**Background**

We pick citrus for growers under contract and build our own field machines. We need a tracked fruit picking robot that drives along the rows, finds ripe fruit, picks it and lays it in a crate, while one person watches several machines. We will build ten a year.

**Goals**

- Pick round citrus 60 to 90 mm across and up to 0.5 kg. Each fruit keeps a short stem, and the branch isn't pulled. The skin bears 15 N a side; severing a stem takes up to 130 N.
- Reach fruit 1.3 to 2.4 m above the ground and 0.4 m ahead of the machine, with a level approach.
- Pick one fruit every 12 s, not counting driving and searching.
- Carry our field crate, 450 by 335 by 258 mm, with 20 kg of fruit.
- Work six hours on a charge at an average of 380 W, from 48 V to suit our chargers.
- Drive at 3 km/h and climb 10 degrees.
- Know its heading to 2 degrees while standing.

**Constraints**

- At most 1,100 mm long and 900 mm wide, the arm apart.
- At most 280 kg without fruit. Average ground pressure with fruit is at most 25 kPa, because the soil is irrigated.
- It works outdoors in rain, dust, mud and falling leaves.
- The tool face follows ISO 9409-1-50-4-M6. The arm's foot must also fit our test bench: five M5 screws on a 110 mm circle.
- One push stops everything, nothing sinks when power goes, and restarting takes a deliberate act.
- Our workshop does sheet metal and machining. It makes no permanent moulds or dedicated press tools, and two fitters assemble with hand tools.

---

**1. What the orchard loads**

I allow 250 kg for the robot and 20 kg for fruit, about 2.65 kN. On 10 degrees, gravity takes 460 N and soft ground perhaps another 265 N. The arm holds about 2 kg: a 1.5 kg tool and one fruit.

**2. Belt width follows from the soil**

The outer road wheels stand 500 mm apart. Two 150 mm belts give 2,650 / (2 × 500 × 150) = 17.7 kPa. Belts 100 mm wide would give 26.5 kPa and fail. Three road wheels a side run on fixed axles. There is no suspension, so the rubber alone softens stones.

**3. The track's pull goes into the hull, not the gearbox**

Nine teeth at 60 mm pitch give an 86 mm pitch radius. A stalled 180 N m drive pulls 2.1 kN, and about 4.5 kN acts on a wheel with both runs and some tension.

- A sprocket straight on the gearbox's 25 mm shaft would sit 98 mm out: 4,500 × 98 / 1,534 = 287 MPa, reversing every turn, in a keyed shaft. That loses.
- Instead a hollow C45 hub runs in two 6008 bearings in a carrier bolted to the 8 mm S355 hull side. The gearbox shaft plugs in and carries torque only.
- The idler's hollow axle sees 4,500 × 61 / 1,420 = 193 MPa at its journal. One M12 bolt from outside frees it for tensioning.

**4. A lift, because the arm alone falls short**

With the tool level, the wrist axis stands 355 mm ahead of the column for fruit at 0.4 m. The arm spans 641 mm from shoulder to wrist, so it covers at most 2 × √(641² − 355²) = 1,067 mm of height. The brief asks for 1,100 mm, so a fixed column fails even with the arm dead straight at both ends.

- A slotted aluminium member rises 450 mm out of a 128 by 140 mm column on two size 20 rails. Their carriages stand 188 mm apart; the arm's 51 N m loads them with 51 / 0.188 = 270 N, against a 17.8 kN rating.
- A 20 by 5 ball screw lifts it. The moving parts weigh roughly 300 N; the 1.27 N m motor gives 1.27 × 2π / 0.005 = 1,600 N before losses.
- Rubber buffers end the stroke, and a bellows covers the sliding member where it leaves the column.

The column stands almost over the front road wheels. The battery lies behind them: 23 kg × 9.81 × 0.33 m = 75 N m, which alone outweighs the stretched arm.

**5. Six joints from three cartridge sizes**

Motors beside the joints would leave supply leads to wind up on joints that turn a full turn either way. I use hollow cartridges: a frameless motor, a 100 to 1 strain wave gear, a crossed roller bearing, a brake, an encoder and a drive board. Supply and bus leads pass a 9 mm tube.

The links are hollow and bent. They can't be milled in one piece, so they are sand-cast in A356 with 4.5 mm walls. Their ends are bored to seat the cartridges, which radial screws and a dowel hold.

**6. What each axis needs and has**

Arm torques are estimates, to be tested.

| Axis | Needs | Rated |
|---|---|---|
| Tracks, both | 725 N | 2 × 70 / 0.086 = 1,630 N |
| Lift | 300 N | 1,200 N |
| J1, on 10 degrees | 51 × 0.17 = 9 N m | 52 N m |
| J2, arm level and straight | 51 N m | 52 N m |
| J3 | about 25 N m | 31 N m |
| J4 and J5 | about 6 N m each | 31 and 10 N m |
| J6 | under 1 N m | 10 N m |

J2 is the tight one. It speeds up on its 107 N m peak, and the picking positions keep the arm bent. If the finished arm needs more than 52 N m, the controller has to bar it from standing level and straight.

**7. Grip first, then cut**

Twisting the fruit off would pull the branch and lose the stem. A single motor for both jobs would tie the cut to the fruit's size. So there are two drives.

- A linear stepper pushes a yoke that swings two jaws, each with two cupped PA12 fingers. Its levers are 18 mm to the yoke and 74 mm to the fruit, so 15 N a side takes 2 × 15 × 74 / 18 = 123 N of its 200 N. With friction of 0.5, this holds 15 N against a fruit's 5 N.
- A servo closes hardened stainless blades through a 14 mm crank. At mid-stroke, its weakest point, 1.2 N m gives 1,200 / 14 × 44 / 20 = 189 N on a stem 20 mm from the pivot. A stem over the fruit's centre lies 28 mm out and gets 135 N before friction.

The whole tool slides off a coupling on the ISO face by three side screws.

**8. Energy, stopping and finding the way**

A 48 V, 50 Ah battery lies low in the hull. Stacking it above the deck would raise the weight and take the crate's place. The price is a hatch in the belly, so a battery change needs ramps. A lifting table has to come with the robots and hold the tray while its screws are out, or 23 kg could fall on the fitter. The table isn't in the model yet.

Each fender carries a stop button; the two, in series, work a two-channel relay. It cuts the tool at once and tells the drives to brake; 0.5 s later it drops two contactors in series. Spring brakes hold the tracks, lift and joints. A reset button restarts.

Two satellite antennas stand 600 mm apart, so a 10 mm position error turns the heading by 1 degree. A lidar watches the row and a depth camera on the tool finds the fruit.

**9. Leads that move**

The arm's harness hangs in a loop behind the column, so it follows the lift. The camera cable's plug is too large for the joints' bores, so that cable runs outside the arm with slack at the elbow and wrist.

**Making, at ten a year**

- *Hull, deck, skirts, mast, box, column covers, crate stops:* laser-cut or punched sheet and sawn tube; hull and mast are welded, and the crate stops are welded to the lid. Bends are straight, and louvres suit a standard turret tool.
- *Column:* 10 mm 6061 plate, laser-cut. Edges and rail seats are milled, because the rails need true faces.
- *Hubs, wheels, housings, shafts:* turned; the motor housings' stator and bearing seats are bored in one set-up.
- *Arm links:* sand-cast round a core, then bored.
- *Jaws, palm, blocks:* milled.
- *Fingers, camera bracket, wrist and cutter covers:* sintered PA12, which needs no mould.
- *Bought:* tracks, gearmotors, rails, ball screw, bearings, gears, motors, brakes, encoders, sensors, battery, control units, crate and its catches.

**Assembly and service**

1. Weld and coat the hull; fit the sprocket spindles, gearmotors, axles and wheels.
2. Lay the tracks on with the idlers right back, then tension them.
3. Fit the electrical units, raise the battery on its tray with the lifting table, then fit deck and skirts.
4. Build the lift on the bench, set the second rail true to the first, close the column's slots with their covers, and bolt the lift to the deck.
5. Add mast, control box and tail cover.
6. Join cartridges and links from the foot outward, plugging each lead before its cartridge goes in; J5 is plugged afterwards, under the wrist cap.
7. Build the tool on the bench and slide it on; dress the outside cable and calibrate.

Four screws free the tail cover, which gives access to battery plug, main fuse and track drive.

**Check against the brief**

The crate's cloth floor, a larger battery and the lifting table aren't in the model below yet. The model's release waits for them.

- *Fruit size:* met. The open mouth is about 107 mm, and the pads close to about 43 mm.
- *Fruit weight and 15 N squeeze:* force is available; the motor's current limit is to be tested.
- *Stem, 130 N:* to be tested. There is 189 N at 20 mm from the pivot, but over the fruit's centre only 135 N before friction. Friction eats the 5 N to spare, so the tool driver lets the servo cut on its 2 N m peak: 2,000 / 14 × 44 / 28 = 224 N.
- *Short stem, branch not pulled:* to be tested. The blades cut 59.5 mm above the tool's axis, so about 15 mm of stem stays on the largest fruit and 30 mm on the smallest.
- *Height:* met, 1.19 to 2.68 m at 0.4 m ahead.
- *12 s a fruit:* about 7 s of motion with the lift 150 mm up, to be tested. The highest lift position, 440 mm, adds about 3 s each way, which makes 13 s, but the brief's fruit doesn't need it. The arm reaches 2.68 m from there, so from 250 mm it reaches 2.49 m. Fruit at 2.4 m then takes 7 + 2 × (250 − 150) / 100 = 9 s at the lift's 100 mm/s.
- *Crate with 20 kg:* the crate is held, but laying the fruit down is missed. The crate stands on the lid and overhangs it by 33 mm on each side. By its weight alone it would need a friction of tan 10° = 0.18 on a slope, which wet plastic on paint may not give. So two strips folded round its ends stop it on all four sides, and two spring pins at opposite corners hold its foot down. Fruit falls up to about 235 mm into an empty crate, so bruising needs testing too. To lay it down, the crate needs a cloth floor on elastic cords that sinks as it fills. The cords' length and pull have to be worked out, and I still have to check with fruit that 20 kg fits above it.
- *Six hours:* missed once the battery ages. A new one gives 2,400 / 380 = 6.3 h, a thin margin. Six hours take 2,280 Wh, so a battery that has lost more than a twentieth of its capacity falls short. A larger one has to be fitted before release.
- *48 V:* met by the battery, 15 cells × 3.2 V. I still have to ask whether your chargers stop at its full 15 × 3.65 = 54.8 V.
- *Speed:* met, 2 turns/s × 0.54 m = 3.9 km/h.
- *10 degrees:* drive force met; grip on mud to be tested.
- *Heading:* about 1 degree, to be tested.
- *Length and width:* met, 977 and 817 mm.
- *Mass:* met on estimate. The limit is 280 kg and the pieces add up to about 250 kg.
- *Ground pressure:* met, 17.7 kPa on average.
- *Rain, dust and leaves:* to be tested. Below the bellows, open slots in the column would let dust and leaves in to the rails and screw, and fingers reach the moving member. A screwed-on 1.5 mm cover closes them on each side, with two filter mats through which the bellows can breathe.
- *Tool face:* met. The last joint is 72 mm across where the standard has 63, so the last 2 mm of its flange are turned to 63 mm. That leaves the tool adapter no rim to stand on, so it seats on the coupling.
- *Bench pattern:* met, five 5.5 mm holes on a 110 mm circle.
- *Stop, holding and reset:* provided, with timing to be tested. A single button would be out of reach from the far side of a machine 817 mm wide, so there is one on each fender.
- *Two fitters with hand tools:* not shown. The lift's weight and the bearings' press forces have to be worked out, to see what needs a hoist or a hand press.

One more weak spot: the hull's ears beside the road wheels come down to 44 mm above the ground, well below the belly. Stones and ridges beside the belts can catch them. How high these stand in your rows is still to be asked; if it is more than 44 mm, larger road wheels must raise the hull.

design.py (build123d, millimetres) builds the pieces and their assembly, and ends with product, the parts list, where each made piece names the folder of its shop programs. Part 1 of 6:

FILE: design.py
"""Tracked fruit picking robot: skid-steer chassis, telescopic lift, six-axis arm, grip-and-cut tool.

x points to the rear, z up, and the left side lies at -y.
"""
import math
from collections import defaultdict, namedtuple
from contextlib import contextmanager
from functools import cache, partial
from types import SimpleNamespace

from build123d import *

# ---------------------------------------------------------------- threads and fits
PITCH = {2: 0.4, 2.5: 0.45, 3: 0.5, 4: 0.7, 5: 0.8, 6: 1, 8: 1.25, 10: 1.5, 12: 1.75, 16: 2, 20: 2.5}  # ISO 261 coarse
CLEAR = {2: 2.4, 2.5: 2.9, 3: 3.4, 4: 4.5, 5: 5.5, 6: 6.6, 8: 9, 10: 11, 12: 13.5, 16: 17.5, 20: 22}  # ISO 273 medium
CAP_HEAD = {2: 3.8, 2.5: 4.5, 3: 5.5, 4: 7, 5: 8.5, 6: 10, 8: 13, 10: 16}  # ISO 4762
KEY_FLATS = {2: 1.5, 2.5: 2, 3: 2.5, 4: 3, 5: 4, 6: 5, 8: 6, 10: 8}
NUT = {3: (5.5, 2.4), 4: (7, 3.2), 5: (8, 4.7), 6: (10, 5.2), 8: (13, 6.8), 10: (16, 8.4), 12: (18, 10.8), 16: (24, 14.8)}  # ISO 4032: flats, height
LOCK_NUT_H = {3: 4, 4: 5, 5: 6.2}  # ISO 10511, over the nylon ring
THICK_WASHER = {10: (10.5, 25, 4), 12: (13, 30, 6)}  # DIN 7349
CLINCH = {3: (4.2, 6.3, 1.5), 4: (5.4, 7.9, 2), 6: (8.7, 11, 4)}  # self-clinching nuts: hole, body, height
Circlip = namedtuple("Circlip", "name d groove t back lug wide gap hole grams")
CIRCLIP, HUB_CIRCLIP = Circlip("Circlip", 15, 14.3, 1, 2.2, 3.6, 3.4, 3.3, 1.7, 0.7), Circlip("Hub circlip", 40, 37.5, 1.75, 4.4, 6, 5, 5.6, 2.5, 6)  # DIN 471
CIRCLIP_PLAY = 0.1  # a groove is so much wider than its ring
SLIP = 0.04  # comes off a spigot that slides into its bore
REGISTER = 0.01  # comes off a spigot that centres a part of a strain wave gear
PRESS = 0.02  # interference of a bearing's outer ring in its seat, and of a dowel in its hole
BOND = 0.05  # room for retaining compound
LEAD = 0.5  # lead-in chamfer
X, Y, Z = Vector(1, 0, 0), Vector(0, 1, 0), Vector(0, 0, 1)
UP = (Align.CENTER, Align.CENTER, Align.MIN)

# ---------------------------------------------------------------- chassis
HULL_Y, SIDE_T, PLATE_3 = 225, 8, 3  # half width over the side plates, and the two plate thicknesses
INNER_Y = HULL_Y - SIDE_T
DECK_Z, FLOOR_Z, NOSE_X, TAIL_X = 345, 100, -435, 455
UNDER_DECK = DECK_Z - PLATE_3
DECK_LINE = [(NOSE_X, 314), (-385, UNDER_DECK), (335, UNDER_DECK), (TAIL_X, 222)]
BELLY_LINE = [(NOSE_X, 170), (-365, FLOOR_Z), (435, FLOOR_Z), (TAIL_X, 120)]
BELLY_FLANGE, GASKET_GAP = 14, 2  # each end wall is folded in under its cover, and squeezes a foam gasket to this gap
EAR_R = 24  # the side plates reach down to each road wheel's axle by an ear with 45 degree flanks
DECK_LIP, TAIL_GAP = 10, 5  # the deck's drip edge over the tail cover, and where the cover starts down the slope
LEDGE_W, LEDGE_T, NOSE_SCREWS, NOSE_SCREWS_AT = 25, 5, (-150, 0, 150), 19  # across the nose, and down its slope
TAIL_LEDGE_L, TAIL_LEDGE_AT, TAIL_SCREWS = 130, 92, (-52, 52)
BEARER_T, BEARER_H, COLUMN_BEARER, REAR_BEARER = 6, 40, (-386, -85), (240, 316)
TRACK_Y, TRACK_W, BAND_T, TREAD_H = 315, 150, 10, 6
LUG_H, LUG_W, LUG_FOOT, LUG_TIP = 20, 30, 34, 10
TRACK_PITCH, TRACK_LINKS, CORD = 60, 36, 4  # the steel cords lie 4 under the inner face, and their way round the wheels is 2160 long
ROAD_D, GUIDE_D, IDLER_D, SPROCKET_D = 104, 80, 124, 164
ROAD_AT = [(x, TREAD_H + BAND_T + ROAD_D / 2) for x in (-255, -20, 245)]
GUIDE_AT, IDLER_AT, SPROCKET_AT = (-344, 128), (-400, 228), (395, 160)
RETURN_AT = (230, 278)  # 19 clear of the rear skirt stay, so that soil falls through
WHEEL_W, WHEEL_DISH = 130, 4
SEALED = {6008: (17.8, 65, 130), 6204: (13.5, 35, 75), 6205: (14.8, 42, 88)}  # ball bearings with two rubber seals: kN, grams of the inner and the outer ring
Axle = namedtuple("Axle", "name number bearing pilot collar spacer")
WHEEL_AXLE = Axle("Wheel", 6204, (20, 47, 14), 16, 44, (20.5, 26))
IDLER_AXLE = Axle("Idler", 6205, (25, 52, 15), 20, 60, (25.5, 32))  # 190 MPa under the 4.5 kN of a stalled track
AXLE_COLLAR_L, AXLE_FILLET = 18, 0.8
IDLER_SLOT = (-8, 34)  # forward to tension the track, and back to fit it
IDLER_BOLT, IDLER_NUT = (12, 180), ((-20, 50), 60, 12)
WHEEL_IN = TRACK_Y - WHEEL_W / 2 - HULL_Y  # from the hull to a wheel
TEETH, TOOTH_PCD, CORE_W, RIM_T, RIM_BORE = 9, 130, 40, 8, 90
TOOTH_GAP = ((57, 13, 9), (74, 13), (83, 18))  # half of a gap, from its floor outward: a lug rolls in with 0.4 of play a side and bears near its root
CORE_D, CORE_WEB, CORE_PILOT = SPROCKET_D - 2, 14, 4
CORE_END = TRACK_Y + CORE_W / 2 - HULL_Y
HUB_D, HUB_PCD, DRIVE_SHAFT, DRIVE_KEY = 50, 36, 25, 8
HUB_DOWEL, HUB_DOWEL_L = 6, 16
HUB_START, HUB_END, KEYWAY_TOP = -1, CORE_END - CORE_WEB, DRIVE_SHAFT / 2 + 3.3  # DIN 6885
GEARBOX, GEARBOX_PILOT, GEARBOX_HOLES, DRIVE_SHAFT_L, DRIVE_KEY_L = 90, 68, 70, 60, 45
PLANET_CARRIER = (60, -40, -20)  # the gearmotor shaft's end inside the gearbox: diameter, from, to
HUB_BEARING, HUB_BEARINGS_Z, HUB_SEAL = (40, 68, 15), (5, 63), (HUB_D, 68, 8)  # two 6008: the outer one takes 6 kN of a stalled track, half its static rating
HUB_SHOULDER = HUB_BEARINGS_Z[1] + HUB_BEARING[2]
CARRIER_D, CARRIER_BORE, CARRIER_SPIGOT, CARRIER_FLANGE, CORE_BORE = 80, 62, 76, (116, 12), 9
TENSION_X, TENSION_Z, TENSION_H, TENSION_SCREW = (-331, -290), (172, 240), 73, 100
TENSION_BOLTS = [(-323, 181), (-323, 197), (-323, 213), (-300, 181)]
BATTERY, BATTERY_X, STRAP_W, STRAP_FOOT, STRAP_LIP, STRAP_PITCH = (300, 240, 220), 78, 30, 26, 36, 84
BATTERY_POLES, CHARGE_PORT_Y, PANEL_THREAD, PANEL_DEPTH = (70, 100), 50, (22, 1.5), 40
PAD_T, PAD_GAP = 6, 4  # the foam under the battery clamps, free and squeezed
HATCH, HATCH_LAP = (364, 304), 26  # the battery comes out through the belly
SKIRT_T, SKIRT_Y, FENDER_Z, FENDER_FOLD_Y, SKIRT_TOP, SKIRT_FOLD, SKIRT_LIP, SKIRT_TUCK = 2, 405, 365, 340, 346, 170, 40, 15
FENDER_X, SKIRT_X, FLANGE_Y = (-345, 292), (-364, 315), 198
SKIRT_SCREWS_X = (-300, -112, 272)
SKIRT_RAKE = 0.8  # the front edge and the slots lean this far back for each millimetre down
SKIRT_SLOTS = [(-256, 56, 294, 197), (-156, 15, 303, 222), (-99, 15, 303, 242), (-42, 15, 303, 263)]  # x at the top, width, top, bottom
RELIEFS = [(3, 2, 100, (-120, 68)), (4, 3.4, 100, (-207, -33, 141)), (5, 2, 200, (-13,))]  # slots along the folds: fold, half width, length, places
STAY_D, STAY_L, STAY_AT = 14, SKIRT_Y - SKIRT_T - HULL_Y, [(-268, 254), (62, 254), (292, 254)]
GRILLE, GRILLE_X, GRILLE_Y, GRILLE_BARS = (112, 80, 6), (-218, 144), 286, 9
HANDLE_L, HANDLE_H, HANDLE_X = 155, 28, (-207, 143)
TRIM_T, TRIM_SCREWS_Y, TRIM_SCREW_IN = 2, (295, 375), 8
STOP_BOX, STOP_AT, STOP_TURN, STOP_LID = (56, 56, 52), (-130, -262), 8, 8
ISOLATOR_Y, TAIL_FITTINGS_AT = -165, 70  # down the tail's slope
CHARGE_Y, RADIO_Y = 100, 165
BOX_LEADS = ((-45, -150), (15, -150))  # where the cables rise into the control box

# ---------------------------------------------------------------- lift (x and y from the column's axis, z from the ground)
COLUMN_X, ARM_Z = -252, 1369
LIFT_RANGE = (-10, 440)
COLUMN_L, COLUMN_W, COLUMN_T, COLUMN_TOP = 128, 140, 10, 1320
WELL_L, WELL_W = COLUMN_L - 2 * COLUMN_T, COLUMN_W - 2 * COLUMN_T
BASE_L, BASE_W, COLUMN_FOOT = 166, 250, DECK_Z + COLUMN_T
SLOT_W, SLOT_L, SLOT_PITCH, SLOT_Z = 72, 228, 248, 488
SLOT_COVER, SLOT_COVER_SCREWS_Z = (102, 1.5, 466), (475, 770, 1068)  # width, thickness and lower edge; the screws stay clear of the seam screws
SLOT_MAT, SLOT_MATS_Z = (68, 150, 5), [SLOT_Z + SLOT_L / 2 + k * SLOT_PITCH for k in range(2)]  # the bellows breathe through the two lower slots
SEAM_SCREWS_Z = (400, 610, 830, 1045, 1290)
SEAM_SCREW, SEAM_SCREW_IN = 4, 5.5  # their thread, and how far they stand in from a rail plate's edge
SIDE_SEAMS_Z, SEAM_DEPTH = (383, 446), 0.6  # the two seams across each side are V-grooves in one plate
LEAD_CLIP, LEAD_CLIP_AT, SWITCH_LEAD_D = (20, 14, 8), (52, 545), 3  # high enough for the lead to pass over the slot cover
MOTOR_BLOCK_H, THRUST_Z, THRUST_H, BLOCK_SCREW_X = 28, 460, 30, 44
MOTOR_BLOCK_SCREWS, MOTOR_BLOCK_SCREWS_Z, THRUST_SCREWS_Z = 4, (363, 375), (440, 452)
LIFT_MOTOR, LIFT_MOTOR_L, LIFT_PILOT, LIFT_PCD, LIFT_SHAFT = 60, 150, 50, 70, 14  # 60 mm servo flange
THRUST_BEARING, THRUST_BORE, SCREW_D, SCREW_LEAD, SCREW_TOP = (15, 35, 11), 30, 20, 5, 1030
BALL_NUT_D, BALL_NUT_L, BALL_NUT_FLANGE, BALL_NUT_PCD = 36, 51, (58, 44, 10), 47
RAIL_Z, RAIL_L, RAIL_PITCH, RAIL_H = 510, 780, 60, 30  # size 20
BLOCK_L, BLOCK_W, BLOCK_HOLES = 77.5, 44, (32, 36)
BLOCKS_Z = (590, 778)  # over 30 of rail is left beyond the carriages at each end of the stroke
BUFFER_D, BUFFER_H = 20, 30
STOP_LUG, STOP_LUG_Y, STOP_LUG_SCREWS = (25, 28, 30), 29, 16  # one on each web, beside the rail, meets an upper buffer
STOP_LUG_TOP = COLUMN_TOP - BUFFER_H - LIFT_RANGE[1]
RAIL_W, RAIL_SEAT, RAIL_SEAT_R = 20, 1, 8  # each rail lies in a milled seat
RAIL_SEAT_W = RAIL_W + 0.2  # room to set the second rail true to the first
RAIL_X = WELL_L / 2 + RAIL_SEAT
WEB_X, WEB_W, WEB_Z = RAIL_X - RAIL_H, 88, 560
WEB_FLOAT = 0.5  # on the clearance holes of the webs' screws: the webs take their places from the rails
THRUST_SEAL, THRUST_COVER, THRUST_COVER_PCD, WEEP_D = (20, 35, 7), (60, 10), 48, 10
SLEEVE_L, SCREW_NUT, SCREW_END, SCREW_KEY = 13, (25, 5), (12, 395), 6  # a sleeve on each side of the thrust bearings; KM2; the end in the coupling
THRUST_LOW = THRUST_Z - 2 * THRUST_BEARING[2]
SCREW_NUT_Z = THRUST_LOW - SLEEVE_L - SCREW_NUT[1]
INNER_L, INNER_Z, INNER_TOP = 96, THRUST_Z + BUFFER_H - LIFT_RANGE[0], ARM_Z - COLUMN_T
INNER_SLOT_W, INNER_SLOT_L, INNER_SLOT_Z, INNER_HOLE_D = 46, 178, 553, 44
NUT_BLOCK_Z, NUT_BLOCK_H = 518, 28
ARM_PLATE, FLAG_Z = 150, 520
SWITCH_THREAD = (8, 1)  # IEC 60947-5-2
SWITCHES_AT = (-7, 432)  # they trip before the buffers are met
SWITCH_IN = (COLUMN_L - INNER_L) / 2 - 2.2 - 1  # the end switches are set 1 from the head of a screw in the inner member
STEADY_T = 9
STEADY_GROOVE_Z = SCREW_TOP + STEADY_T + CIRCLIP_PLAY
BELLOWS, BELLOWS_Z, CUFF_H, PLEAT = (176, 190), 1096, 16, 15
PLEATS = [7.5] * 21 + [33.5] * 3  # their heights from the bottom, as the bellows hang
HANGER_W, HANGER_T, HANGER_Z, HANGER_GAP, HEAD_EYE_X, EYE_RIM = 42, 5, (850, 1052), 20, 148, 20  # they carry the harness
HARNESS_D, CONDUIT_D, CLIP_Z, CLIP_T, CLIP_TAB = 16, 18, 884, 2, 18
HANGER_X = COLUMN_L / 2 + HANGER_GAP + HANGER_T
CLIP_X = HANGER_X + CLIP_T + CONDUIT_D / 2
DUCT, DUCT_H, DUCT_Y = (32, 40), 185, -45

# ---------------------------------------------------------------- sensor mast
MAST_X, MAST, MAST_WALL, MAST_TOP, SHELF_T = -360, 35, 2, 1156, 4
MAST_FOOT_L, MAST_SCREWS, MAST_SLOT_W = 304, (15, 260), 12  # the cross tube, its screws in x and y, and the slots over them
MAST_PAD, MAST_DRAINS = (46, 40, 6), (6, 120)  # a pad is welded under each pair of screws; the drains and their distance
MAST_FOOT_Z = DECK_Z + MAST_PAD[2]
MAST_STRAPS, MAST_TIE = ((520, 792), 16), (454, 3.6)  # heights, width
MAST_LEAD_D = 4
LIDAR_X, LIDAR_D, LIDAR_LEVELS, LIDAR_PCD = -433, 98, (0, 20, 86, 98), 70
BAR_Z, BAR, BAR_T, BAR_HOLE_Y, ANTENNA_Y, ANTENNA_D, ANTENNA_H = 928, (50, 690), 6, 330, 300, 150, 72
ANTENNA_THREAD, ANTENNA_PITCH, ANTENNA_BOLT = 15.875, 2.309, 22.2  # 5/8-11 UNC
INERTIAL_X, INERTIAL_Z, INERTIAL = -429, 1038, (40, 30, 26)

# ---------------------------------------------------------------- control box and crate
BOX_X, BOX_L, BOX_W, BOX_TOP, BOX_T, BOX_FLANGE, LID_LIP, BOX_RETURN = 113, 518, 380, 550, 2, 36, 18, 20
PANEL_SCREWS_X, PANEL_SCREWS_Z, LID_SCREWS_X, LID_SCREWS_Z = (-231, -77, 77, 231), 368, range(-212, 213, 106), 539
LOUVRE, LOUVRE_PITCH, LOUVRE_COUNT, LOUVRE_Z = (80, 14, 6), (121, 26), (4, 5), 466
GROMMET_HOLE, GLAND_THREAD, GLAND_FLATS, GLAND_H, GLAND_NUT = 25, (25, 1.5, 10), 30, 30, (32, 6)  # M25 x 1.5, EN 62444
Gland = namedtuple("Gland", "at leads")
GLANDS = {  # in the front wall; each lead has a hole of its own in the seal: diameter, y, z
    "Harness gland": Gland((-150, 405), {"harness": (HARNESS_D, 0, 0)}),
    "Left gland": Gland((-95, 495), {"stop": (5, -5, -2), "lidar": (6, 4, -3), "antenna": (5, 0, 5)}),
    "Right gland": Gland((110, 495), {"upper switch": (SWITCH_LEAD_D, -5, 2), "lower switch": (SWITCH_LEAD_D, -4, -4), "inertial": (MAST_LEAD_D, 4, -4), "antenna": (5, 2, 5), "stop": (5, 6.5, 1)})}
FAN_FILTER, LOUVRE_MAT = (84, 10), (464, 132, 5)
GASKET_W, GASKET_T = 12, 3  # foam in the lid and under the hull's covers, squeezed to 2
FAN, FAN_HOLES, FAN_Y, FAN_Z = 80, 71.5, (-70, 70), 485
RESET_Y, LINK_ANTENNA_Y = 0, 150  # in the rear wall, level with the fans
STANDOFF_H, STANDOFF_STUD, RACK_T, BOX_SCREWS_Y, UNIT_EAR = 12, 12, 5, 150, 12
RACK_Z = DECK_Z + BOX_T + STANDOFF_H + RACK_T
POWER_BOARD, POWER_BOARD_T, POWER_BOARD_GAP, POWER_BOARD_AT, POWER_BOARD_HOLES = (110, 80), 2, 8, (-10, -5), (100, 70)
Unit = namedtuple("Unit", "sold_as grams size at sockets")
CONTACTOR = partial(Unit, "contactor 48 V 100 A with mirror contact, 24 V coil with suppressor", 400, (45, 50, 60), sockets=("in tap", "in", "out tap", "out", "coil", "mirror"))
BOX_UNITS = {
    "Arm controller": Unit("six-axis motion controller 24 V 25 W, CAN, Ethernet and stop input", 1500, (130, 220, 70), (280, 10, RACK_Z), ("supply", "computer", "lift", "arm", "stop")),
    "Vision computer": Unit("embedded vision computer 12 V 60 W with heat sink, CAN and wireless link", 1400, (140, 130, 60), (135, 85, RACK_Z), ("supply", "network", "camera", "inertial", "tracks", "arm", "antenna")),
    "Lift drive": Unit("servo drive 48 V 30 A peak with brake output, stop and end switch inputs", 550, (40, 110, 100), (-105, 60, RACK_Z), ("motor", "supply", "bus", "upper switch", "lower switch", "stop")),
    "Converter 24 V": Unit("DC-DC converter 48 V to 24 V 10 A", 600, (70, 110, 40), (175, -95, RACK_Z), ("in", "out")),
    "Converter 12 V": Unit("DC-DC converter 48 V to 12 V 10 A with four fused outputs", 350, (50, 80, 30), (110, -95, RACK_Z), ("in", "computer", "lidar", "switch", "receiver")),
    "Network switch": Unit("five-port Ethernet switch 12 V 3 W", 200, (45, 90, 30), (25, 105, RACK_Z), ("supply", "computer", "receiver", "lidar", "service", "spare")),
    "Satellite receiver": Unit("dual-antenna RTK receiver 12 V 3 W", 180, (50, 80, 28), (-40, 105, RACK_Z), ("left antenna", "right antenna", "supply", "network")),
    "Line contactor": CONTACTOR((-105, -85, RACK_Z)),
    "Drive contactor": CONTACTOR((-55, -91, RACK_Z)),
    "Branch fuses": Unit("four-way fuse block 58 V: 15 A, 5 A, and 25 A and 5 A on one link bar", 130, (45, 60, 30), (-7, -91, RACK_Z),
                         ("from isolator", "steady 15 A", "from line", "line 5 A", "from drives", "drives 5 A", "drives 25 A")),
    "Pre-charge unit": Unit("pre-charge unit 48 V, 4.7 ohms 50 W, with a coil output that closes at 90 % of the supply", 120, (30, 60, 35), (35, -91, RACK_Z), ("in", "out", "enable", "coil")),
    "Safety relay": Unit("two-channel safety relay 24 V 3 W with monitored reset, instant and 0.5 s delayed contacts 6 A", 200, (23, 100, 110), (66, -100, RACK_Z),
                         ("stop drives", "button", "reset", "mirrors", "line coil", "drive coil", "supply"))}
FLOOR_UNITS = {  # on the hull's floor
    "Track drive": Unit("dual servo drive 48 V 2 x 70 A peak with brake outputs, stop input, CAN and radio remote receiver", 1400, (90, 180, 60), (370, 0, FLOOR_Z + PLATE_3),
                        ("plus", "minus", "left motor", "stop", "chopper", "bus", "right motor", "antenna")),
    "Brake chopper": Unit("brake chopper 57 V with resistor, 1.5 ohms, 100 W and 2 kW peak", 450, (40, 100, 35), (295, 0, FLOOR_Z + PLATE_3), ("rail",))}
WALL_UNITS = {  # inside the hull's rear wall, under the tail cover
    "Battery plug": Unit("two-pole battery connector 120 A, keyed, fixed half with plug", 180, (44, 100, 22), (TAIL_X - PLATE_3, 55, 192), ("minus in", "plus in", "minus out", "plus out")),
    "Main fuse": Unit("fuse holder with cover and a 100 A 58 V fuse", 90, (32, 70, 26), (TAIL_X - PLATE_3, -62, 192), ("out", "in"))}
UNITS = BOX_UNITS | FLOOR_UNITS | WALL_UNITS
SOCKET_PITCH, SOCKET_DEPTH = (18, 13), 6
CRATE_X, CRATE, CRATE_WALL, CRATE_RIB = 126, (335, 450, 258), 2.5, 9
CRATE_SLOT, CRATE_ROWS, CRATE_RIBS_Z = (8, 17.5), ((12, 26), (46, 26), (82, 28), (118, 28), (156, 28), (192, 26)), (0, 75, 150, 226)
CRATE_STOP = (35, 10, 56)  # its height over the lid, how far its ends reach down beside the lid, and how far they reach along the crate's sides
CRATE_CATCH, CATCH_THREAD = (137, 5.8), (10, 1)  # from the crate's middle, and over the lid: the pin lies just over the crate's foot
FRUIT_D = 76

# ---------------------------------------------------------------- arm (x forward, y to the left in each link's own frame)
J1_Z, SHOULDER_Z = 155, 267  # over the arm's foot
UPPER_ARM, UPPER_OFFSET = 284.5, 53.5
FOREARM, ELBOW_OFFSET = 342.5, 77.5
WRIST_OFFSET, FLANGE_REACH = 76, 97
POSE = {"J1": 0, "J2": 85, "J3": -149, "J4": 0, "J5": -22, "J6": 0}  # from the upright arm with its forearm hanging
RANGE = {"J1": (-360, 360), "J2": (-118, 120), "J3": (-225, 11), "J4": (-360, 360), "J5": (-97, 180), "J6": (-360, 360)}
FOOT_D, FOOT_T, FOOT_PCD, FOOT_SCREWS = 126, 8, 110, 5
SOCKET_Z, SOCKET_SPREAD = 28, 17  # two plugs at the back of the foot, degrees to each side
SOCKET_THREAD, SOCKET_FACE = (12, 1), (22, 1.5)  # the supply's M12 x 1, IEC 61076-2-111; each socket seals on a spot face: across, deep
FLANGE_PLUG_Z, FLANGE_PLUG_THREAD, FLANGE_PLUG_FACE = 7, (8, 1), (11, 0.6)  # the bus's M8 x 1, IEC 61076-2-104, on the foot and on the tool flange
LINK_WALL, SEAT_WALL, FOOT_WALL = 4.5, 4, 6
SEAT_DEPTH, SEAT_SCREW_Z, HEAD_SINK = 13, 7, 0.3
SEAT_DOWEL, SEAT_DOWEL_HOLE = (6, 10), 6.3  # one across each seat backs up its screws: tight in the spigot, and set in retaining compound in the link's wider hole
LONG_BAND, SHORT_BAND = 42, 24  # what shows of a joint housing
J2_MOUTH, J3_MOUTH, J4_MOUTH, J5_MOUTH, J6_MOUTH = 55, 20, 148, -41, 40  # where the housings seat on their links
FLANGE_GAP, FLANGE_RIM, FLANGE_TOP = 0.5, 2, 15
UPPER_Y, UPPER_END_Y, ELBOW_Y, FORK_Y = 126, -38, 91, -98  # side steps of the links
CAST_DRAFT = 1.2  # degrees
SCOOP_X, SCOOP_Y, SCOOP_R = -119, -39, 30  # the forearm's hollow, in which the wrist swings
WRIST_BARREL_END, WRIST_CAP_H, WRIST_CAP_WALL = 36, 16, 2
CAP_SCREW_Z, CAP_LUG = 5.5, (5.3, 10)  # the wrist cap's three screws, and their lugs: thick, wide
ISO_PCD, ISO_RECESS, ISO_DOWEL, ISO_RIM = 50, 31.5, 6, (63, 2)  # ISO 9409-1-50-4-M6; the rim: across, long

# joint cartridges, in three sizes: z = 0 is the bearing cap's top, the motor lies below
CAP_T, ROLLER_W, CLAMP_T, BOSS_T = 5, 10, 3, 4.5
CAP_GAP = 0.3  # the cap springs down over this gap, and pinches an outer ring that is up to 0.1 narrow
PLATE_GAP, SHIM_T, SHIM_W = 0.05, 0.2, 3  # the shim under the inner ring is picked, from 0.15 to 0.35, to leave this gap between clamp plate and hub
ROLLER_TOP = -CAP_T - 1
CUP_FACE = ROLLER_TOP - ROLLER_W - CLAMP_T + 1
SEAL_W, SEAL_RISE = 4, 8
ROTOR_BEARING = (15, 24, 5)  # 6802
ROTOR_FLOAT, ROTOR_PLAY, ROTOR_SHIM = 0.3, 0.05, (21, 23.8)  # the room behind the rear bearing, and the end play that a picked shim leaves of it
ROTOR_JOURNAL, ROTOR_HUB_BORE = 15.01, 15  # m5 for the bearings and the wave generator
ROTOR_BORE, ROTOR_SHOULDER, ROTOR_FLAT, TUBE_D, TUBE_BORE = 11.5, 18, 6.9, 10, 9  # the flats are measured from the axis
ROTOR_NOSE = 3  # stands out of the wave generator, for its circlip
TUBE_SEAL, SEAL_CUP = (TUBE_D, 14, 3), (25, 22, 6.5)  # between rotor and centre tube; its cup: outside, room for the circlip, height
PLATE_T, REAR_T, SLEEVE_WALL, STATOR_LEDGE = 3, 7, 1.5, 1
BOSS_PIN = (3, 16, 0.6)  # ISO 8752: diameter, length, wall
BOARD_PCD = 42
Brake = namedtuple("Brake", "name d t disc pcd torque grams")
LARGE_BRAKE, SMALL_BRAKE = Brake("Large brake", 64, 13, 48, 58, 1.2, (210, 35)), Brake("Brake", 49, 10, 35, BOARD_PCD, 0.7, (105, 22))
RING_T, RING_HUB, BOARD_GAP, MOTOR_RING, OUTPUT_RING = 4.5, 2.5, 9, (22, 29), (19, 1.5)
READ_HEAD_D, READ_HEAD_T, READ_GAP, POST_D = 29, 1, 0.5, 5
BOARD_D, BOARD_BORE, BOARD_T = 50, 12, 1.6
LEAD_SLOT, BUS_HOLE_D = (17, 5), 5  # they pass the motor's six-way plug and the bus's two-way plug


def joint_size(name, d, screws, gear, roller, motor, brake, rated, peak, grams):
    """gear: size, outside, spline width, bolt circle, screws, pitch circle, cup length, boss, its bore, bolt circle, screws, thread, pin circle.
    roller: bore, outside. motor: stack, length over the windings, air gap circle, rotor bore, N m."""
    s = SimpleNamespace(name=name, d=d, screws=screws, brake=brake, rated=rated, peak=peak, grams=grams)
    s.gear, s.od, s.spline_w, s.pcd, s.count, s.pitch_d, s.cup, s.boss, s.boss_bore, s.boss_pcd, s.boss_count, s.boss_m, s.pin_pcd = gear
    s.roller_bore, s.roller_d = roller
    s.stack, s.windings, s.gap_d, s.rotor_bore, s.torque = motor
    s.seat_d, s.tail_d, s.neck_d, s.cap_pcd = d - 2 * SEAT_WALL, s.od + 8, s.roller_bore + 8, (d + s.roller_d) / 2
    s.spline_z = CUP_FACE - s.cup
    s.plate_z = s.spline_z - s.spline_w
    s.motor_z = s.plate_z - 7.5 - s.windings / 2
    s.sleeve_d, s.sleeve_z = s.od + 2 * SLEEVE_WALL, s.motor_z + s.stack / 2
    s.rear_z = s.motor_z - s.windings / 2 - 1
    s.brake_z = s.rear_z - REAR_T
    s.ring_z = s.brake_z - brake.t
    s.board_z = s.ring_z - BOARD_GAP
    s.lead_r = s.od / 2 - STATOR_LEDGE - LEAD_SLOT[1] / 2 - 1
    return s


LARGE = joint_size("Large", 92, 6, (20, 70, 7.5, 62, 12, 50.8, 21.3, 32, 16, 24, 8, 5, 27), (40, 65), (10, 20, 51, 40, 0.75), LARGE_BRAKE, 52, 107, (130, 56, 84, 88, 62, 192, 72))
MEDIUM = joint_size("Medium", 82, 6, (17, 60, 6.5, 54, 12, 43.2, 21.4, 27.2, 11, 19, 6, 5, 21.5), (30, 55), (10, 19, 43, 33, 0.5), SMALL_BRAKE, 31, 70, (75, 30, 45, 71, 49, 138, 54))
SMALL = joint_size("Small", 72, 4, (14, 50, 6, 44, 6, 35.6, 18.5, 23, 11, 17, 6, 3, 18.5), (30, 55), (8, 16, 35, 26, 0.25), SMALL_BRAKE, 10, 36, (45, 18, 27, 71, 49, 83, 33))
GEAR_RATIO = 100

# Each link flows through rows: x, y, z, radius, how full it is across y, and how far its bend runs on the inside and the outside.
SHOULDER_ROWS = [(0, 0, J1_Z + FLANGE_RIM - SHOULDER_Z, 46), (0, 0, 0, 46, 1, 3, 44), (0, J2_MOUTH, 0, 46)]
UPPER_ROWS = [(0, J2_MOUTH + SHORT_BAND + FLANGE_RIM, 0, 46), (0, UPPER_Y, 0, 46, 0.77, 2, 42), (135, UPPER_Y, -1, 42, 0.9, 25, 60),
              (234, UPPER_END_Y, 1, 41, 1, 2, 44), (UPPER_ARM, UPPER_END_Y, -UPPER_OFFSET, 41, 1, 2, 28), (UPPER_ARM, J3_MOUTH, -UPPER_OFFSET, 41)]
ELBOW_ROWS = [(0, J3_MOUTH + SHORT_BAND + FLANGE_RIM, 0, 41), (0, ELBOW_Y, 0, 41, 0.78, 3, 38), (66, ELBOW_Y, 68, 38, 0.9, 8, 42),
              (92, 0, ELBOW_OFFSET, 41, 1, 8, 42), (J4_MOUTH, 0, ELBOW_OFFSET, 41)]
FOREARM_START = J4_MOUTH + LONG_BAND + FLANGE_RIM - FOREARM
FOREARM_ROWS = [(FOREARM_START, 0, 0, 41), (-112, 0, 0, 41, 1, 3, 30), (-68, FORK_Y, 0, 34, 0.7, 6, 34), (0, FORK_Y, 0, 36, 0.62, 3, 28), (0, J5_MOUTH - SHORT_BAND - FLANGE_RIM, 0, 36)]
WRIST_ROWS = [(0, 0, 0, 34.5), (0, 0, WRIST_OFFSET, 36, 1, 2, 28), (J6_MOUTH, 0, WRIST_OFFSET, 36)]

# ---------------------------------------------------------------- tool (z forward from the flange, y up)
ADAPTER_D, ADAPTER_L, MOTOR_PLATE_T = 70, 30, 5
ADAPTER_BORE, COUPLING_D, COUPLING_T = 52, 64, 10
COUPLING_SCREWS, COUPLING_DOWEL, COUPLING_DOWEL_AT = (0, 180, 270), (3, 8), 200  # degrees
STEPPER, STEPPER_L, STEPPER_HOLES, STEPPER_PILOT = 42, 48, 31, 22  # NEMA 17
STEPPER_Z = ADAPTER_L + MOTOR_PLATE_T
PALM_Z, PALM, PALM_T = STEPPER_Z + STEPPER_L, (76, 52), 6
JAW_PIVOT, JAW_PIN_X, JAW_W, JAW_BACK, JAW_TOP = (30, 106), 12, 39.6, 40, 118
BLADE_BORE = 5.03  # ground, for the 5 pivot
JAW_ARM, PALM_EAR, PIVOT_D, JAW_PIN_D = 9, 8, 5, 4
YOKE, GRIP_RANGE = (35, 10, 12), (-3.7, 5)
FORK_W, FORK_END, FORK_R = YOKE[1] + 0.4, YOKE[0] / 2 + 4.5, 3
FINGER_X, FINGER_Y, FINGER_W, FINGER_END, FINGER_WALL = 26, 16, (20, 14), 203, 1.6
FINGER_TAB, FINGER_ROOT_R, FINGER_WASHER = (8, 15), 2, (4.3, 12, 1)  # the tab behind the jaw, thick and high: it bears 80 N at the tip; ISO 7093
TIP_L, TIP_W, TONGUE = 17, 12, (37, 41, 12)
FRUIT_Z, CUP_R, FINGER_BOW = 180, 43, (53, 170)  # the fingers are cupped round the fruit, and their tips hook in behind it
FINGER_PAD_T, FINGER_PAD_Z = 6, 154
BLADE_SPRING, BLADE_SPRING_H = (5.2, 10, 0.4), 0.5  # a disc spring, 0.7 high when free, presses the blades together with 180 N
SERVO, SERVO_Z, SERVO_Y, SERVO_EARS = (20, 27, 40), 84, 26.5, 45
CRANK_Z, CRANK_R, CRANK_SWING = 94, 14, 60
BLADE_Y, BLADE_T, BLADE_PIVOT_Z, BLADE_EDGE, BLADE_BEVEL, BLADE_LAP = 57.5, 2, 152, (9, 42), 30, 0.5
BLADE_OPEN = math.degrees(math.atan2(CRANK_R * math.sin(math.radians(CRANK_SWING)), BLADE_PIVOT_Z - CRANK_Z - CRANK_R * math.cos(math.radians(CRANK_SWING))))
CUTTER_W, CUTTER_Z, CUTTER_TOP = 46, (56, 106), 72
CAMERA, CAMERA_AT, CAMERA_HOLES = (90, 25, 25), (114.5, 66), 45
BRACKET_W, BRACKET_FOOT, BRACKET_LEAN, BRACKET_HOLES = 28, 41, 18, (52, 72)
DRIVER_W, DRIVER_H, DRIVER_Z, DRIVER_SCREWS, DRIVER_SEAT = 36, 13, (-26, 19), (26, 25), 8
CAMERA_PLUG, CAMERA_PLUG_X, CAMERA_PLUG_SCREWS = (9, 20, 17), -36, 15  # USB Type-C with two locking screws
TOOL_CLIP_Z, TOOL_CLIP_TAB, TOOL_CLIP_LEAN = 24, 15, 40  # it anchors the outside lead on the adapter's right side

# ---------------------------------------------------------------- wiring
TOOL_LEAD_D, LOOP_Z = 10, 655
J4_BOW = [(-182, 54, 8), (-70, 46, -44), (-92, -30, -54), (-164, -64, -16), (-138, -130, -22)]  # the outside lead's slack for a whole turn of J4 either way lies on the forearm's right
WRIST_BOW = [(14, -106, -38), (36, -210, 24), (112, -184, 24)]  # and its slack for J5 and a whole turn of J6 on the wrist's right
JOINT_LEADS = ((3.5, "red rubber", 1.7), (2.4, "blue rubber", -2))  # supply (four PTFE cores of AWG 20, one to a contact) and bus pair: diameter, look, place in the centre tube
JOINT_PLUG_R, JOINT_IN, JOINT_OUT, JOINT_BRAKE, JOINT_ENCODER = 21, (-11, -55), (-154, -120), 180, -118  # on the joint board, degrees from the inside of the bend
FOOT_LOOP = [(24, 26, 12), (24, -26, 12), (-24, -26, 14), (-24, 24, 18)]  # the leads' spare turn in the arm's foot
TIE_W, TIE_T, TIE_HEAD, TIE_RUN = 4.8, 1.4, (5, 7, 8), 31
Tie = namedtuple("Tie", "rows at way eye head")  # eye, head: the sides on which the lead and the tie's head lie
TIES = {"Upper arm": Tie(tuple(UPPER_ROWS), (150, 101, -1), (4, -3, 0), (0, 0, -1), (3, 4, 0)), "Elbow": Tie(tuple(ELBOW_ROWS), (34, ELBOW_Y, 35), (1, 0, 1), (2, 5, -2), (-1, 0, 1)),
        "Forearm": Tie(tuple(FOREARM_ROWS), (-46, FORK_Y, 0), (1, 0, 0), (0, 0, -1), (0, 0, 1))}
TERMINAL_Y, TERMINAL_PITCH = 33, 17  # two rows of terminals on the power board
TERMINALS = {-1: ("switched", "minus", "safety relay", "steady", "converters"), 1: ("lift", "arm", "tool", "control", "24 V in")}


# ================================================================ sketches, places and holes that many pieces share
Bore = namedtuple("Bore", "place d depth blind tapped sink spot ream")
HOLES = []  # the holes of the piece built last
DRILLED = [True]  # False gives a piece as it is before its holes are drilled


def outline(points, plane=Plane.XY, radius=0):
    """A polygon on a plane; a third number rounds that corner, radius rounds all the others."""
    with BuildSketch(plane) as sketch:
        Polygon(*[p[:2] for p in points], align=None)
        for p in points:
            if r := p[2] if len(p) > 2 else radius:
                fillet(sketch.vertices().sort_by_distance((p[0], p[1], 0))[0], r)
    return sketch.sketch


def turn(*points, mode=Mode.ADD):
    """Revolves a half section of (diameter, z) about Z; a third number chamfers that corner."""
    corners = []
    for before, p, after in zip((points[-1], *points), points, (*points[1:], points[0])):
        here = Vector(p[0] / 2, p[1])
        ends = [here + (Vector(q[0] / 2, q[1]) - here).normalized() * p[2] for q in (before, after)] if len(p) > 2 else [here]
        corners += [(e.X, e.Y) for e in ends]
    revolve(outline(corners, Plane.XZ), Axis.Z, mode=mode)


def ring(bore, d, z0, z1, mode=Mode.ADD):
    turn((bore, z0), (d, z0), (d, z1), (bore, z1), mode=mode)


def block(x, y, z, mode=Mode.ADD, radius=0, along=Axis.Z):
    """A box between two values on each axis, its edges along one axis rounded by radius."""
    box = Solid.make_box(abs(x[1] - x[0]), abs(y[1] - y[0]), abs(z[1] - z[0]), Plane((min(x), min(y), min(z))))
    add(box.fillet(radius, box.edges().filter_by(along)) if radius else box, mode=mode)


def both(size):
    return -size / 2, size / 2


def spot(point, way=Z, x=None):
    """The place at a point whose z looks along way."""
    return Plane(origin=point, x_dir=x, z_dir=way).location


def spots(points, way=Z):
    return [spot(p, way) for p in points]


def circle_of(pcd, count, z=0, way=Z, start=0):
    return spots([Vector(pcd / 2, 0, z).rotate(Axis.Z, start + k * 360 / count) for k in range(count)], way)


def grid_of(dx, dy, z=0, way=Z, x=0, y=0):
    return spots([(x + i, y + j, z) for i in both(dx) for j in both(dy)], way)


def around(d, count, z):
    """Places that look outward from a round face, none of them on the x axis."""
    ways = [X.rotate(Axis.Z, (k + 0.5) * 360 / count) for k in range(count)]
    return [spot(w * d / 2 + Z * z, w) for w in ways]


def within(frame, places):
    return [frame * p for p in places]


def hole(places, d, depth, blind=False, tapped=0, sink=0, spot=None, ream=False):
    """Holes down the z of each place. tapped: the thread's pitch; sink: diameter of a countersink; spot: diameter and depth of a counterbore."""
    HOLES.extend(Bore(p, d, depth, blind, tapped, sink, spot, ream) for p in places)
    if not DRILLED[0]:
        return
    r, above = d / 2, 1.5 if sink else 0
    mouth = [(spot[0] / 2, 0), (spot[0] / 2, -spot[1]), (r, -spot[1])] if spot else [(sink / 2 + above, above), (r, r - sink / 2)] if sink else [(r, 0)]
    core, run_out = (d - tapped) / 2, 2 * tapped
    end = [(core, -depth), (core, -depth - run_out)] if blind and tapped else []
    tip = -depth - run_out - core * 0.6 if blind else -depth
    tool = Solid.revolve(outline([(0, above), *mouth, (r, -depth), *end, (0, tip)], Plane.XZ).face(), 360, Axis.Z)
    add([tool.moved(p) for p in places], mode=Mode.SUBTRACT)


def tap(places, size, depth, blind=True, pitch=None, spot=None):
    hole(places, size, depth, blind, pitch or PITCH[size], spot=spot)


def clear(places, size, depth, head=None):
    """Clearance holes, for a head that is "sunk" (ISO 10642) or "bored" in (ISO 4762)."""
    hole(places, CLEAR[size], depth, sink=2.24 * size * (head == "sunk"), spot=(CAP_HEAD[size] + 1, size + 0.2) if head == "bored" else None)


def folded(points, thickness, radius, plane=Plane.XZ):
    """The section of a folded sheet. points: its outside, with the metal to their left; radius: inside the bends."""
    line = [Vector(p) for p in points]
    ways = [(b - a).normalized() for a, b in zip(line, line[1:])]
    face, back = [], []
    for p, a, b in zip(line, (ways[0], *ways), (*ways, ways[-1])):
        q = p + (a + b).rotate(Axis.Z, 90) * (thickness / (1 + a.dot(b)))
        bend = a.cross(b).Z
        radii = (0, 0) if abs(bend) < 1e-6 else (radius + thickness, radius) if bend > 0 else (radius, radius + thickness)
        face.append((p.X, p.Y, radii[0]))
        back.append((q.X, q.Y, radii[1]))
    return outline(face + back[::-1], plane)


# ================================================================ standard parts
def make_screw(standard, d, length):
    with BuildPart() as screw:
        shank = [(0, -length), (d, -length, 0.1 * d)]
        if standard == "ISO4762":
            top = d
            turn(*shank, (d, 0), (CAP_HEAD[d], 0), (CAP_HEAD[d], top, 0.09 * d), (0, top))
        elif standard == "ISO7380":
            top = 0.55 * d
            turn(*shank, (d, 0), (1.9 * d - 0.5 * (d > 6), 0), (1.9 * d - 0.5 * (d > 6), 0.1 * d), (1.6 * d, 0.32 * d), (0.9 * d, top), (0, top))
        elif standard == "ISO10642":
            top = 0
            turn(*shank, (d, -0.62 * d), (2.24 * d, 0), (0, 0))
        else:
            top = 0
            turn(*shank, (d, 0), (0, 0))
        if standard == "ISO4017":
            extrude(hexagon(NUT[d][0]), 0.64 * d)
        else:
            extrude(hexagon(KEY_FLATS[d] * {"ISO4762": 1, "ISO4026": 0.6}.get(standard, 0.8), top), -(0.55 if standard == "ISO4762" else 0.35) * d, mode=Mode.SUBTRACT)
    return screw.part


def hexagon(flats, z=0):
    with BuildSketch(Plane.XY.offset(z)) as sketch:
        RegularPolygon(flats / 2, 6, major_radius=False)
    return sketch.sketch


def make_nut(d, locking=False):
    flats, height = NUT[d]
    with BuildPart() as nut:
        extrude(hexagon(flats), height)
        turn((d, 0), (1.2 * flats, 0, 0.1 * flats), (1.2 * flats, height, 0.1 * flats), (d, height), mode=Mode.INTERSECT)
        if locking:
            turn((d, height), (0.94 * flats, height), (0.8 * flats, LOCK_NUT_H[d]), (d, LOCK_NUT_H[d]))
    return nut.part


def make_clinch_nut(d):
    shank, body, height = CLINCH[d]
    with BuildPart() as nut:
        turn((d, -0.9), (shank, -0.9), (shank, 0), (body, 0), (body, height), (d, height))
    return nut.part


def make_dowel(d, length):
    with BuildPart() as pin:
        turn((0, 0), (d, 0, d / 10), (d, length, d / 10), (0, length))
    return pin.part


def make_spring_pin(d, length, wall):
    """As driven in; its outer end lies on z = 0, and its slot faces -y."""
    with BuildPart() as pin:
        turn((d - 2 * wall, -length), (d, -length, wall / 2), (d, 0, wall / 2), (d - 2 * wall, 0))
        block(both(0.4), (-d, 0), (-length, 0), Mode.SUBTRACT)
    return pin.part


def make_pull_dowel(d, length):
    """Its outer end lies on z = 0, and has a thread to draw it by."""
    with BuildPart() as pin:
        turn((0, -length), (d, -length, d / 10), (d, 0, 0.2), (0, 0))
        tap([Location()], 3, 5)
    return pin.part


def make_ring(bore, d, width):
    """A washer, spacer or other plain ring, standing on z = 0."""
    with BuildPart() as piece:
        ring(bore, d, 0, width)
    return piece.part


def make_bearing_ring(bore, d, width, inner):
    """One ring of a sealed ball bearing; the balls, as a ridge in the inner one's race, and the seals are drawn with the outer one."""
    part, edge = bore + 0.32 * (d - bore), 1 if bore >= 20 else 0.3
    race = [(part, 0.4 * width), (bore + 0.2 * (d - bore), width / 2), (part, 0.6 * width)]
    with BuildPart() as piece:
        if inner:
            turn((bore, 0, edge), (part, 0), *race, (part, width), (bore, width, edge))
        else:
            lip = d - 0.3 * (d - bore)
            turn((part + 0.1, 0.3), (lip, 0.3), (lip, 0), (d, 0, 0.3), (d, width, 0.3), (lip, width), (lip, width - 0.3), (part + 0.1, width - 0.3), *((across + 0.1, z) for across, z in race[::-1]))
    return piece.part


# ================================================================ hull
def hull_side_spots(points, y):
    return spots([(x, y, z) for x, z in points], -Y)


def make_hull_side():
    """Drawn as the left one, its outer face on y = 0; the right one is the same plate."""
    deep = FLOOR_Z - ROAD_AT[0][1] + EAR_R * math.sqrt(2)
    ears = [p for x, _ in ROAD_AT[::-1] for p in ((x + deep, FLOOR_Z, EAR_R), (x, FLOOR_Z - deep, EAR_R), (x - deep, FLOOR_Z, EAR_R))]
    with BuildPart() as side:
        with BuildSketch(Plane.XZ):
            add(outline([*DECK_LINE, *BELLY_LINE[:1:-1], *ears, *BELLY_LINE[1::-1]], radius=4))
            with Locations(*ROAD_AT, GUIDE_AT, RETURN_AT):
                Circle(WHEEL_AXLE.pilot / 2 + 0.15, mode=Mode.SUBTRACT)
            with Locations((IDLER_AT[0] + sum(IDLER_SLOT) / 2, IDLER_AT[1])):
                SlotCenterToCenter(IDLER_SLOT[1] - IDLER_SLOT[0], IDLER_AXLE.pilot + 0.3, mode=Mode.SUBTRACT)
            with Locations(SPROCKET_AT):
                Circle(CARRIER_SPIGOT / 2 + 0.15, mode=Mode.SUBTRACT)
                with GridLocations(GEARBOX_HOLES, GEARBOX_HOLES, 2, 2):
                    Circle(CLEAR[8] / 2, mode=Mode.SUBTRACT)
            with Locations(*STAY_AT):
                Circle(CLEAR[6] / 2, mode=Mode.SUBTRACT)
        extrude(amount=-SIDE_T)
        tap(hull_side_spots(TENSION_BOLTS, 0), 6, SIDE_T, blind=False)
    return side.part


def clamp_places():
    """Two clamps on each side of the battery and one at each end."""
    sides, end = [Pos(x, 0) for x in both(STRAP_PITCH)], Rot(0, 0, 90) * Pos(0, (BATTERY[0] - BATTERY[1]) / 2)
    return [Pos(BATTERY_X, 0, FLOOR_Z) * Rot(0, 0, a) * p for a in (0, 180) for p in (*sides, end)]


def clamp_screw(z):
    return Pos(0, BATTERY[1] / 2 + SKIRT_T + STRAP_FOOT / 2 + 2, z)


def tray_screws(z):
    l, w = (size + HATCH_LAP for size in HATCH)
    return grid_of(l, w, z, x=BATTERY_X) + grid_of(l / 3, w, z, x=BATTERY_X)


def unit_place(name):
    unit = UNITS[name]
    return spot(unit.at, -X, Z) if name in WALL_UNITS else Pos(unit.at)


def screws_of(units, z=0):
    return [p for name in units for p in within(unit_place(name), unit_screws(UNITS[name].size, z))]


def unit_screws(size, z):
    """The two screws in the ears of a cased unit."""
    return spots([(0, y, z) for y in both(size[1] + UNIT_EAR)])


def belly_flange(fold, end):
    """The corner and the edge of an end wall's flange, under the slope that runs from fold to end."""
    up = (Vector(fold) - Vector(end)).normalized()
    corner = Vector(end) - Y * GASKET_GAP / abs(up.X)
    return [corner, corner + up * BELLY_FLANGE]


def make_belly():
    nose, tail = belly_flange(*DECK_LINE[1::-1]), belly_flange(*DECK_LINE[2:])
    with BuildPart() as belly:
        extrude(folded([*nose[::-1], *BELLY_LINE, *tail], PLATE_3, PLATE_3), INNER_Y, both=True)
        block([BATTERY_X + x for x in both(HATCH[0])], both(HATCH[1]), (FLOOR_Z, FLOOR_Z + PLATE_3), Mode.SUBTRACT, 8)
        hole(tray_screws(FLOOR_Z + PLATE_3), CLINCH[6][0], PLATE_3)
        clear(screws_of(FLOOR_UNITS | WALL_UNITS), 4, PLATE_3)
        hole(spots([(x, 0, FLOOR_Z + PLATE_3) for x in (-330, 422)]), 8, PLATE_3)  # drains
    return belly.part

def make_battery_tray():
    """Closes the hatch from below, with the battery clamped on it."""
    with BuildPart() as tray:
        with BuildSketch(Plane.XY.offset(FLOOR_Z)):
            with Locations((BATTERY_X, 0)):
                RectangleRounded(*(size + 2 * HATCH_LAP for size in HATCH), 12)
            for size, places in ((6, tray_screws(0)), (5, [p * clamp_screw(0) for p in clamp_places()])):
                with Locations([(p.position.X, p.position.Y) for p in places]):
                    Circle(CLEAR[size] / 2, mode=Mode.SUBTRACT)
        extrude(amount=-PLATE_3)
    return tray.part


def deck_screws(z):
    """All the M6 screws that pass through the deck into the bearers."""
    skirts = spots([(x, y, z) for x in SKIRT_SCREWS_X for y in both(2 * FLANGE_Y + 22)])
    return skirts + box_screws(z) + column_screws(z) + mast_screws(z)


def bearer(x0, x1):
    extrude(folded([(x1, UNDER_DECK - BEARER_H), (x1, UNDER_DECK), (x0, UNDER_DECK), (x0, UNDER_DECK - BEARER_H)], BEARER_T, BEARER_T), INNER_Y, both=True)
    tap([p for p in deck_screws(UNDER_DECK) if x0 < p.position.X < x1], 6, BEARER_T, blind=False)


def motor_window():
    block((COLUMN_X - LIFT_MOTOR / 2 - 3, COLUMN_X + LIFT_MOTOR / 2 + 3), both(LIFT_MOTOR + 6), (DECK_Z - 20, DECK_Z + 20), Mode.SUBTRACT, 4)


def make_column_bearer():
    with BuildPart() as piece:
        bearer(*COLUMN_BEARER)
        motor_window()
    return piece.part


def make_rear_bearer():
    with BuildPart() as piece:
        bearer(*REAR_BEARER)
    return piece.part


def slope_spot(fold, end, down, y, out):
    """On the nose's or the tail's slope, so far down from its fold and so far out from the hull's edge; x points down the slope."""
    fold, end = (Vector(x, y, z) for x, z in (fold, end))
    way = (end - fold).normalized()
    normal = way.cross(Y) * math.copysign(1, way.X)
    return spot(fold + way * down + normal * out, normal, way)


def slope_end(fold, end):
    return slope_spot(fold, end, math.dist(fold, end), 0, 0)


def tail_spot(y, down=TAIL_FITTINGS_AT, out=PLATE_3):
    return slope_spot(*DECK_LINE[2:], down, y, out)


NOSE_LEDGE = slope_spot(*DECK_LINE[1::-1], NOSE_SCREWS_AT, 0, 0) * Rot(0, 0, 90)
TAIL_LEDGES = [tail_spot(y, TAIL_LEDGE_AT, 0) for y in both(2 * INNER_Y - LEDGE_W)]


def nose_screws():
    return [NOSE_LEDGE * Pos(x, 0, PLATE_3) for x in NOSE_SCREWS]


def tail_screws():
    return [ledge * Pos(x, 0, PLATE_3) for ledge in TAIL_LEDGES for x in TAIL_SCREWS]


def make_ledge(length, screws_at):
    """Welded into the hull's rim from below; a cover is screwed to it."""
    with BuildPart() as ledge:
        block(both(length), both(LEDGE_W), (-LEDGE_T, 0))
        tap([Pos(x, 0) for x in screws_at], 5, LEDGE_T, blind=False)
    return ledge.part


def make_deck():
    with BuildPart() as deck:
        extrude(folded([*DECK_LINE[:2], (DECK_LINE[2][0] + DECK_LIP, UNDER_DECK)], PLATE_3, PLATE_3), HULL_Y, both=True)
        motor_window()
        with Locations(deck_screws(DECK_Z)):
            Hole(CLEAR[6] / 2, PLATE_3)
        with Locations([(*at, DECK_Z) for at in BOX_LEADS]):
            Hole(GROMMET_HOLE / 2 + 6, PLATE_3)
        with Locations(nose_screws()):
            Hole(CLEAR[5] / 2 + 0.5, PLATE_3)
    return deck.part


def make_tail_cover():
    """Comes off by four screws, and opens the way to the battery's plug, the main fuse and the track drive; x points down the slope."""
    with BuildPart() as cover:
        block((TAIL_GAP, math.dist(*DECK_LINE[2:])), both(2 * HULL_Y), (-PLATE_3, 0))
        with Locations([(TAIL_LEDGE_AT + x, y) for x in TAIL_SCREWS for y in both(2 * INNER_Y - LEDGE_W)]):
            Hole(CLEAR[5] / 2 + 0.5)
        with Locations([(TAIL_FITTINGS_AT, y) for y in (ISOLATOR_Y, CHARGE_Y, RADIO_Y)]):
            Hole(PANEL_THREAD[0] / 2 + 0.15)
    return cover.part


def make_hull_gasket():
    """Stuck under a cover's edge, from one hull side to the other. Drawn at its free thickness."""
    with BuildPart() as gasket:
        block((-GASKET_W, 0), both(2 * INNER_Y), (-GASKET_T, 0))
    return gasket.part


def make_panel_fitting(flange, top=None):
    """For a 22 mm hole. top: diameter and height of a socket's cap, a button or an antenna; without one, an isolator's knob."""
    with BuildPart() as fitting:
        turn((0, 8), (flange, 8, 2), (flange, 0), (PANEL_THREAD[0], 0), (PANEL_THREAD[0], -14), (20, -14), (20, -PANEL_DEPTH), (0, -PANEL_DEPTH))
        if top:
            turn((0, 8), (top[0], 8), (*top, 1.5), (0, top[1]))
        else:
            block(both(9), both(36), (8, 24), radius=4)
    return fitting.part


def make_panel_nut(d=PANEL_THREAD[0], flats=30, h=5, panel=PLATE_3):
    with BuildPart() as nut:
        extrude(hexagon(flats, -panel), -h)
        ring(0, d, -panel - h, -panel, Mode.SUBTRACT)
    return nut.part


def make_battery():
    with BuildPart() as battery:
        block(both(BATTERY[0]), both(BATTERY[1]), (0, BATTERY[2]), radius=6, along=Axis.X)
        with Locations([(x, 0, BATTERY[2]) for x in BATTERY_POLES] + [(BATTERY_POLES[0], CHARGE_PORT_Y, BATTERY[2])]):
            Cylinder(8, 10, align=UP)  # two terminals and the charging port
    return battery.part


def make_battery_clamp():
    """Drawn as one on the right. It is slid against the battery on its slot, and its lip holds the battery down through a foam pad."""
    y, top = BATTERY[1] / 2, BATTERY[2] + PAD_GAP
    with BuildPart() as clamp:
        extrude(folded([(y - STRAP_LIP, top), (y, top), (y, 0), (y + SKIRT_T + STRAP_FOOT, 0)], SKIRT_T, SKIRT_T, Plane.YZ), STRAP_W / 2, both=True)
        with BuildSketch():
            with Locations(clamp_screw(0)):
                SlotCenterToCenter(4, CLEAR[5], rotation=90)
        extrude(amount=SKIRT_T, mode=Mode.SUBTRACT)
    return clamp.part


def make_battery_pad():
    """As squeezed."""
    y, top = BATTERY[1] / 2 - STRAP_LIP, BATTERY[2] + PAD_GAP
    with BuildPart() as pad:
        block(both(STRAP_W), (y, y + STRAP_W), (BATTERY[2], top))
    return pad.part


# ================================================================ running gear: z points away from the hull's side
def make_axle(kind):
    """The idler's is hollow, so that one bolt from outside frees it in its slot."""
    journal, pilot, collar, neck = (d / 2 for d in (kind.bearing[0] - 0.02, kind.pilot - 0.1, kind.collar, kind.spacer[1]))
    foot, first, end = 1 - SIDE_T, WHEEL_IN + WHEEL_DISH, WHEEL_IN + WHEEL_W - WHEEL_DISH - 0.3
    with BuildPart() as axle:
        revolve(outline([(0, foot), (pilot - LEAD, foot), (pilot, foot + LEAD), (pilot, 0), (collar - LEAD, 0), (collar, LEAD), (collar, AXLE_COLLAR_L - 1), (collar - 1, AXLE_COLLAR_L),
                         (neck, AXLE_COLLAR_L, 3), (neck, first), (journal, first, AXLE_FILLET), (journal, end - 1), (journal - 1, end), (0, end)], Plane.XZ), Axis.Z)
        ends = [spot((0, 0, foot), -Z), Pos(0, 0, end)]
        if kind == IDLER_AXLE:
            hole(ends, CLEAR[IDLER_BOLT[0]] - 0.5, (end - foot) / 2 + 1)
        else:
            tap(ends, 10, 25)
    return axle.part


def make_wheel_spacer(kind):
    """Lies between the inner rings of a wheel's bearings, so that the axle's screw does not load the balls."""
    return make_ring(*kind.spacer, WHEEL_W - 2 * WHEEL_DISH - 2 * kind.bearing[2])


def make_idler_nut():
    """Covers the slot from inside, and is too large to turn behind the hull's nose: it needs no spanner."""
    span, w, t = IDLER_NUT
    with BuildPart() as nut:
        block(span, both(w), (0, t), radius=3)
        tap([Pos(0, 0, t)], IDLER_BOLT[0], t, blind=False)
    return nut.part


def make_wheel(d, axle=WHEEL_AXLE):
    """Two treads with a groove between them for the track's lugs."""
    w, groove, root, rim = WHEEL_W / 2, LUG_W / 2 + 3, d - 2 * LUG_H - 4, d - 12
    seat, relief, width = axle.bearing[1] - PRESS, axle.bearing[1] - 6, axle.bearing[2]
    half = [(axle.spacer[1] + 2, w - WHEEL_DISH - width - 1), (relief, w - WHEEL_DISH - width - 1), (relief, w - WHEEL_DISH - width), (seat, w - WHEEL_DISH - width), (seat, w - WHEEL_DISH, LEAD),
            (rim, w - WHEEL_DISH), (rim, w, LEAD), (d, w, 1.5), (d, groove), (root, groove)]
    with BuildPart() as wheel:
        turn(*half, *[(p[0], -p[1], *p[2:]) for p in half[::-1]])
        if d == IDLER_D:
            hole(circle_of(74, 4, w - WHEEL_DISH, start=75), 12, 30, blind=True)
    return wheel.part


def gearbox_screws(z):
    return grid_of(GEARBOX_HOLES, GEARBOX_HOLES, z)
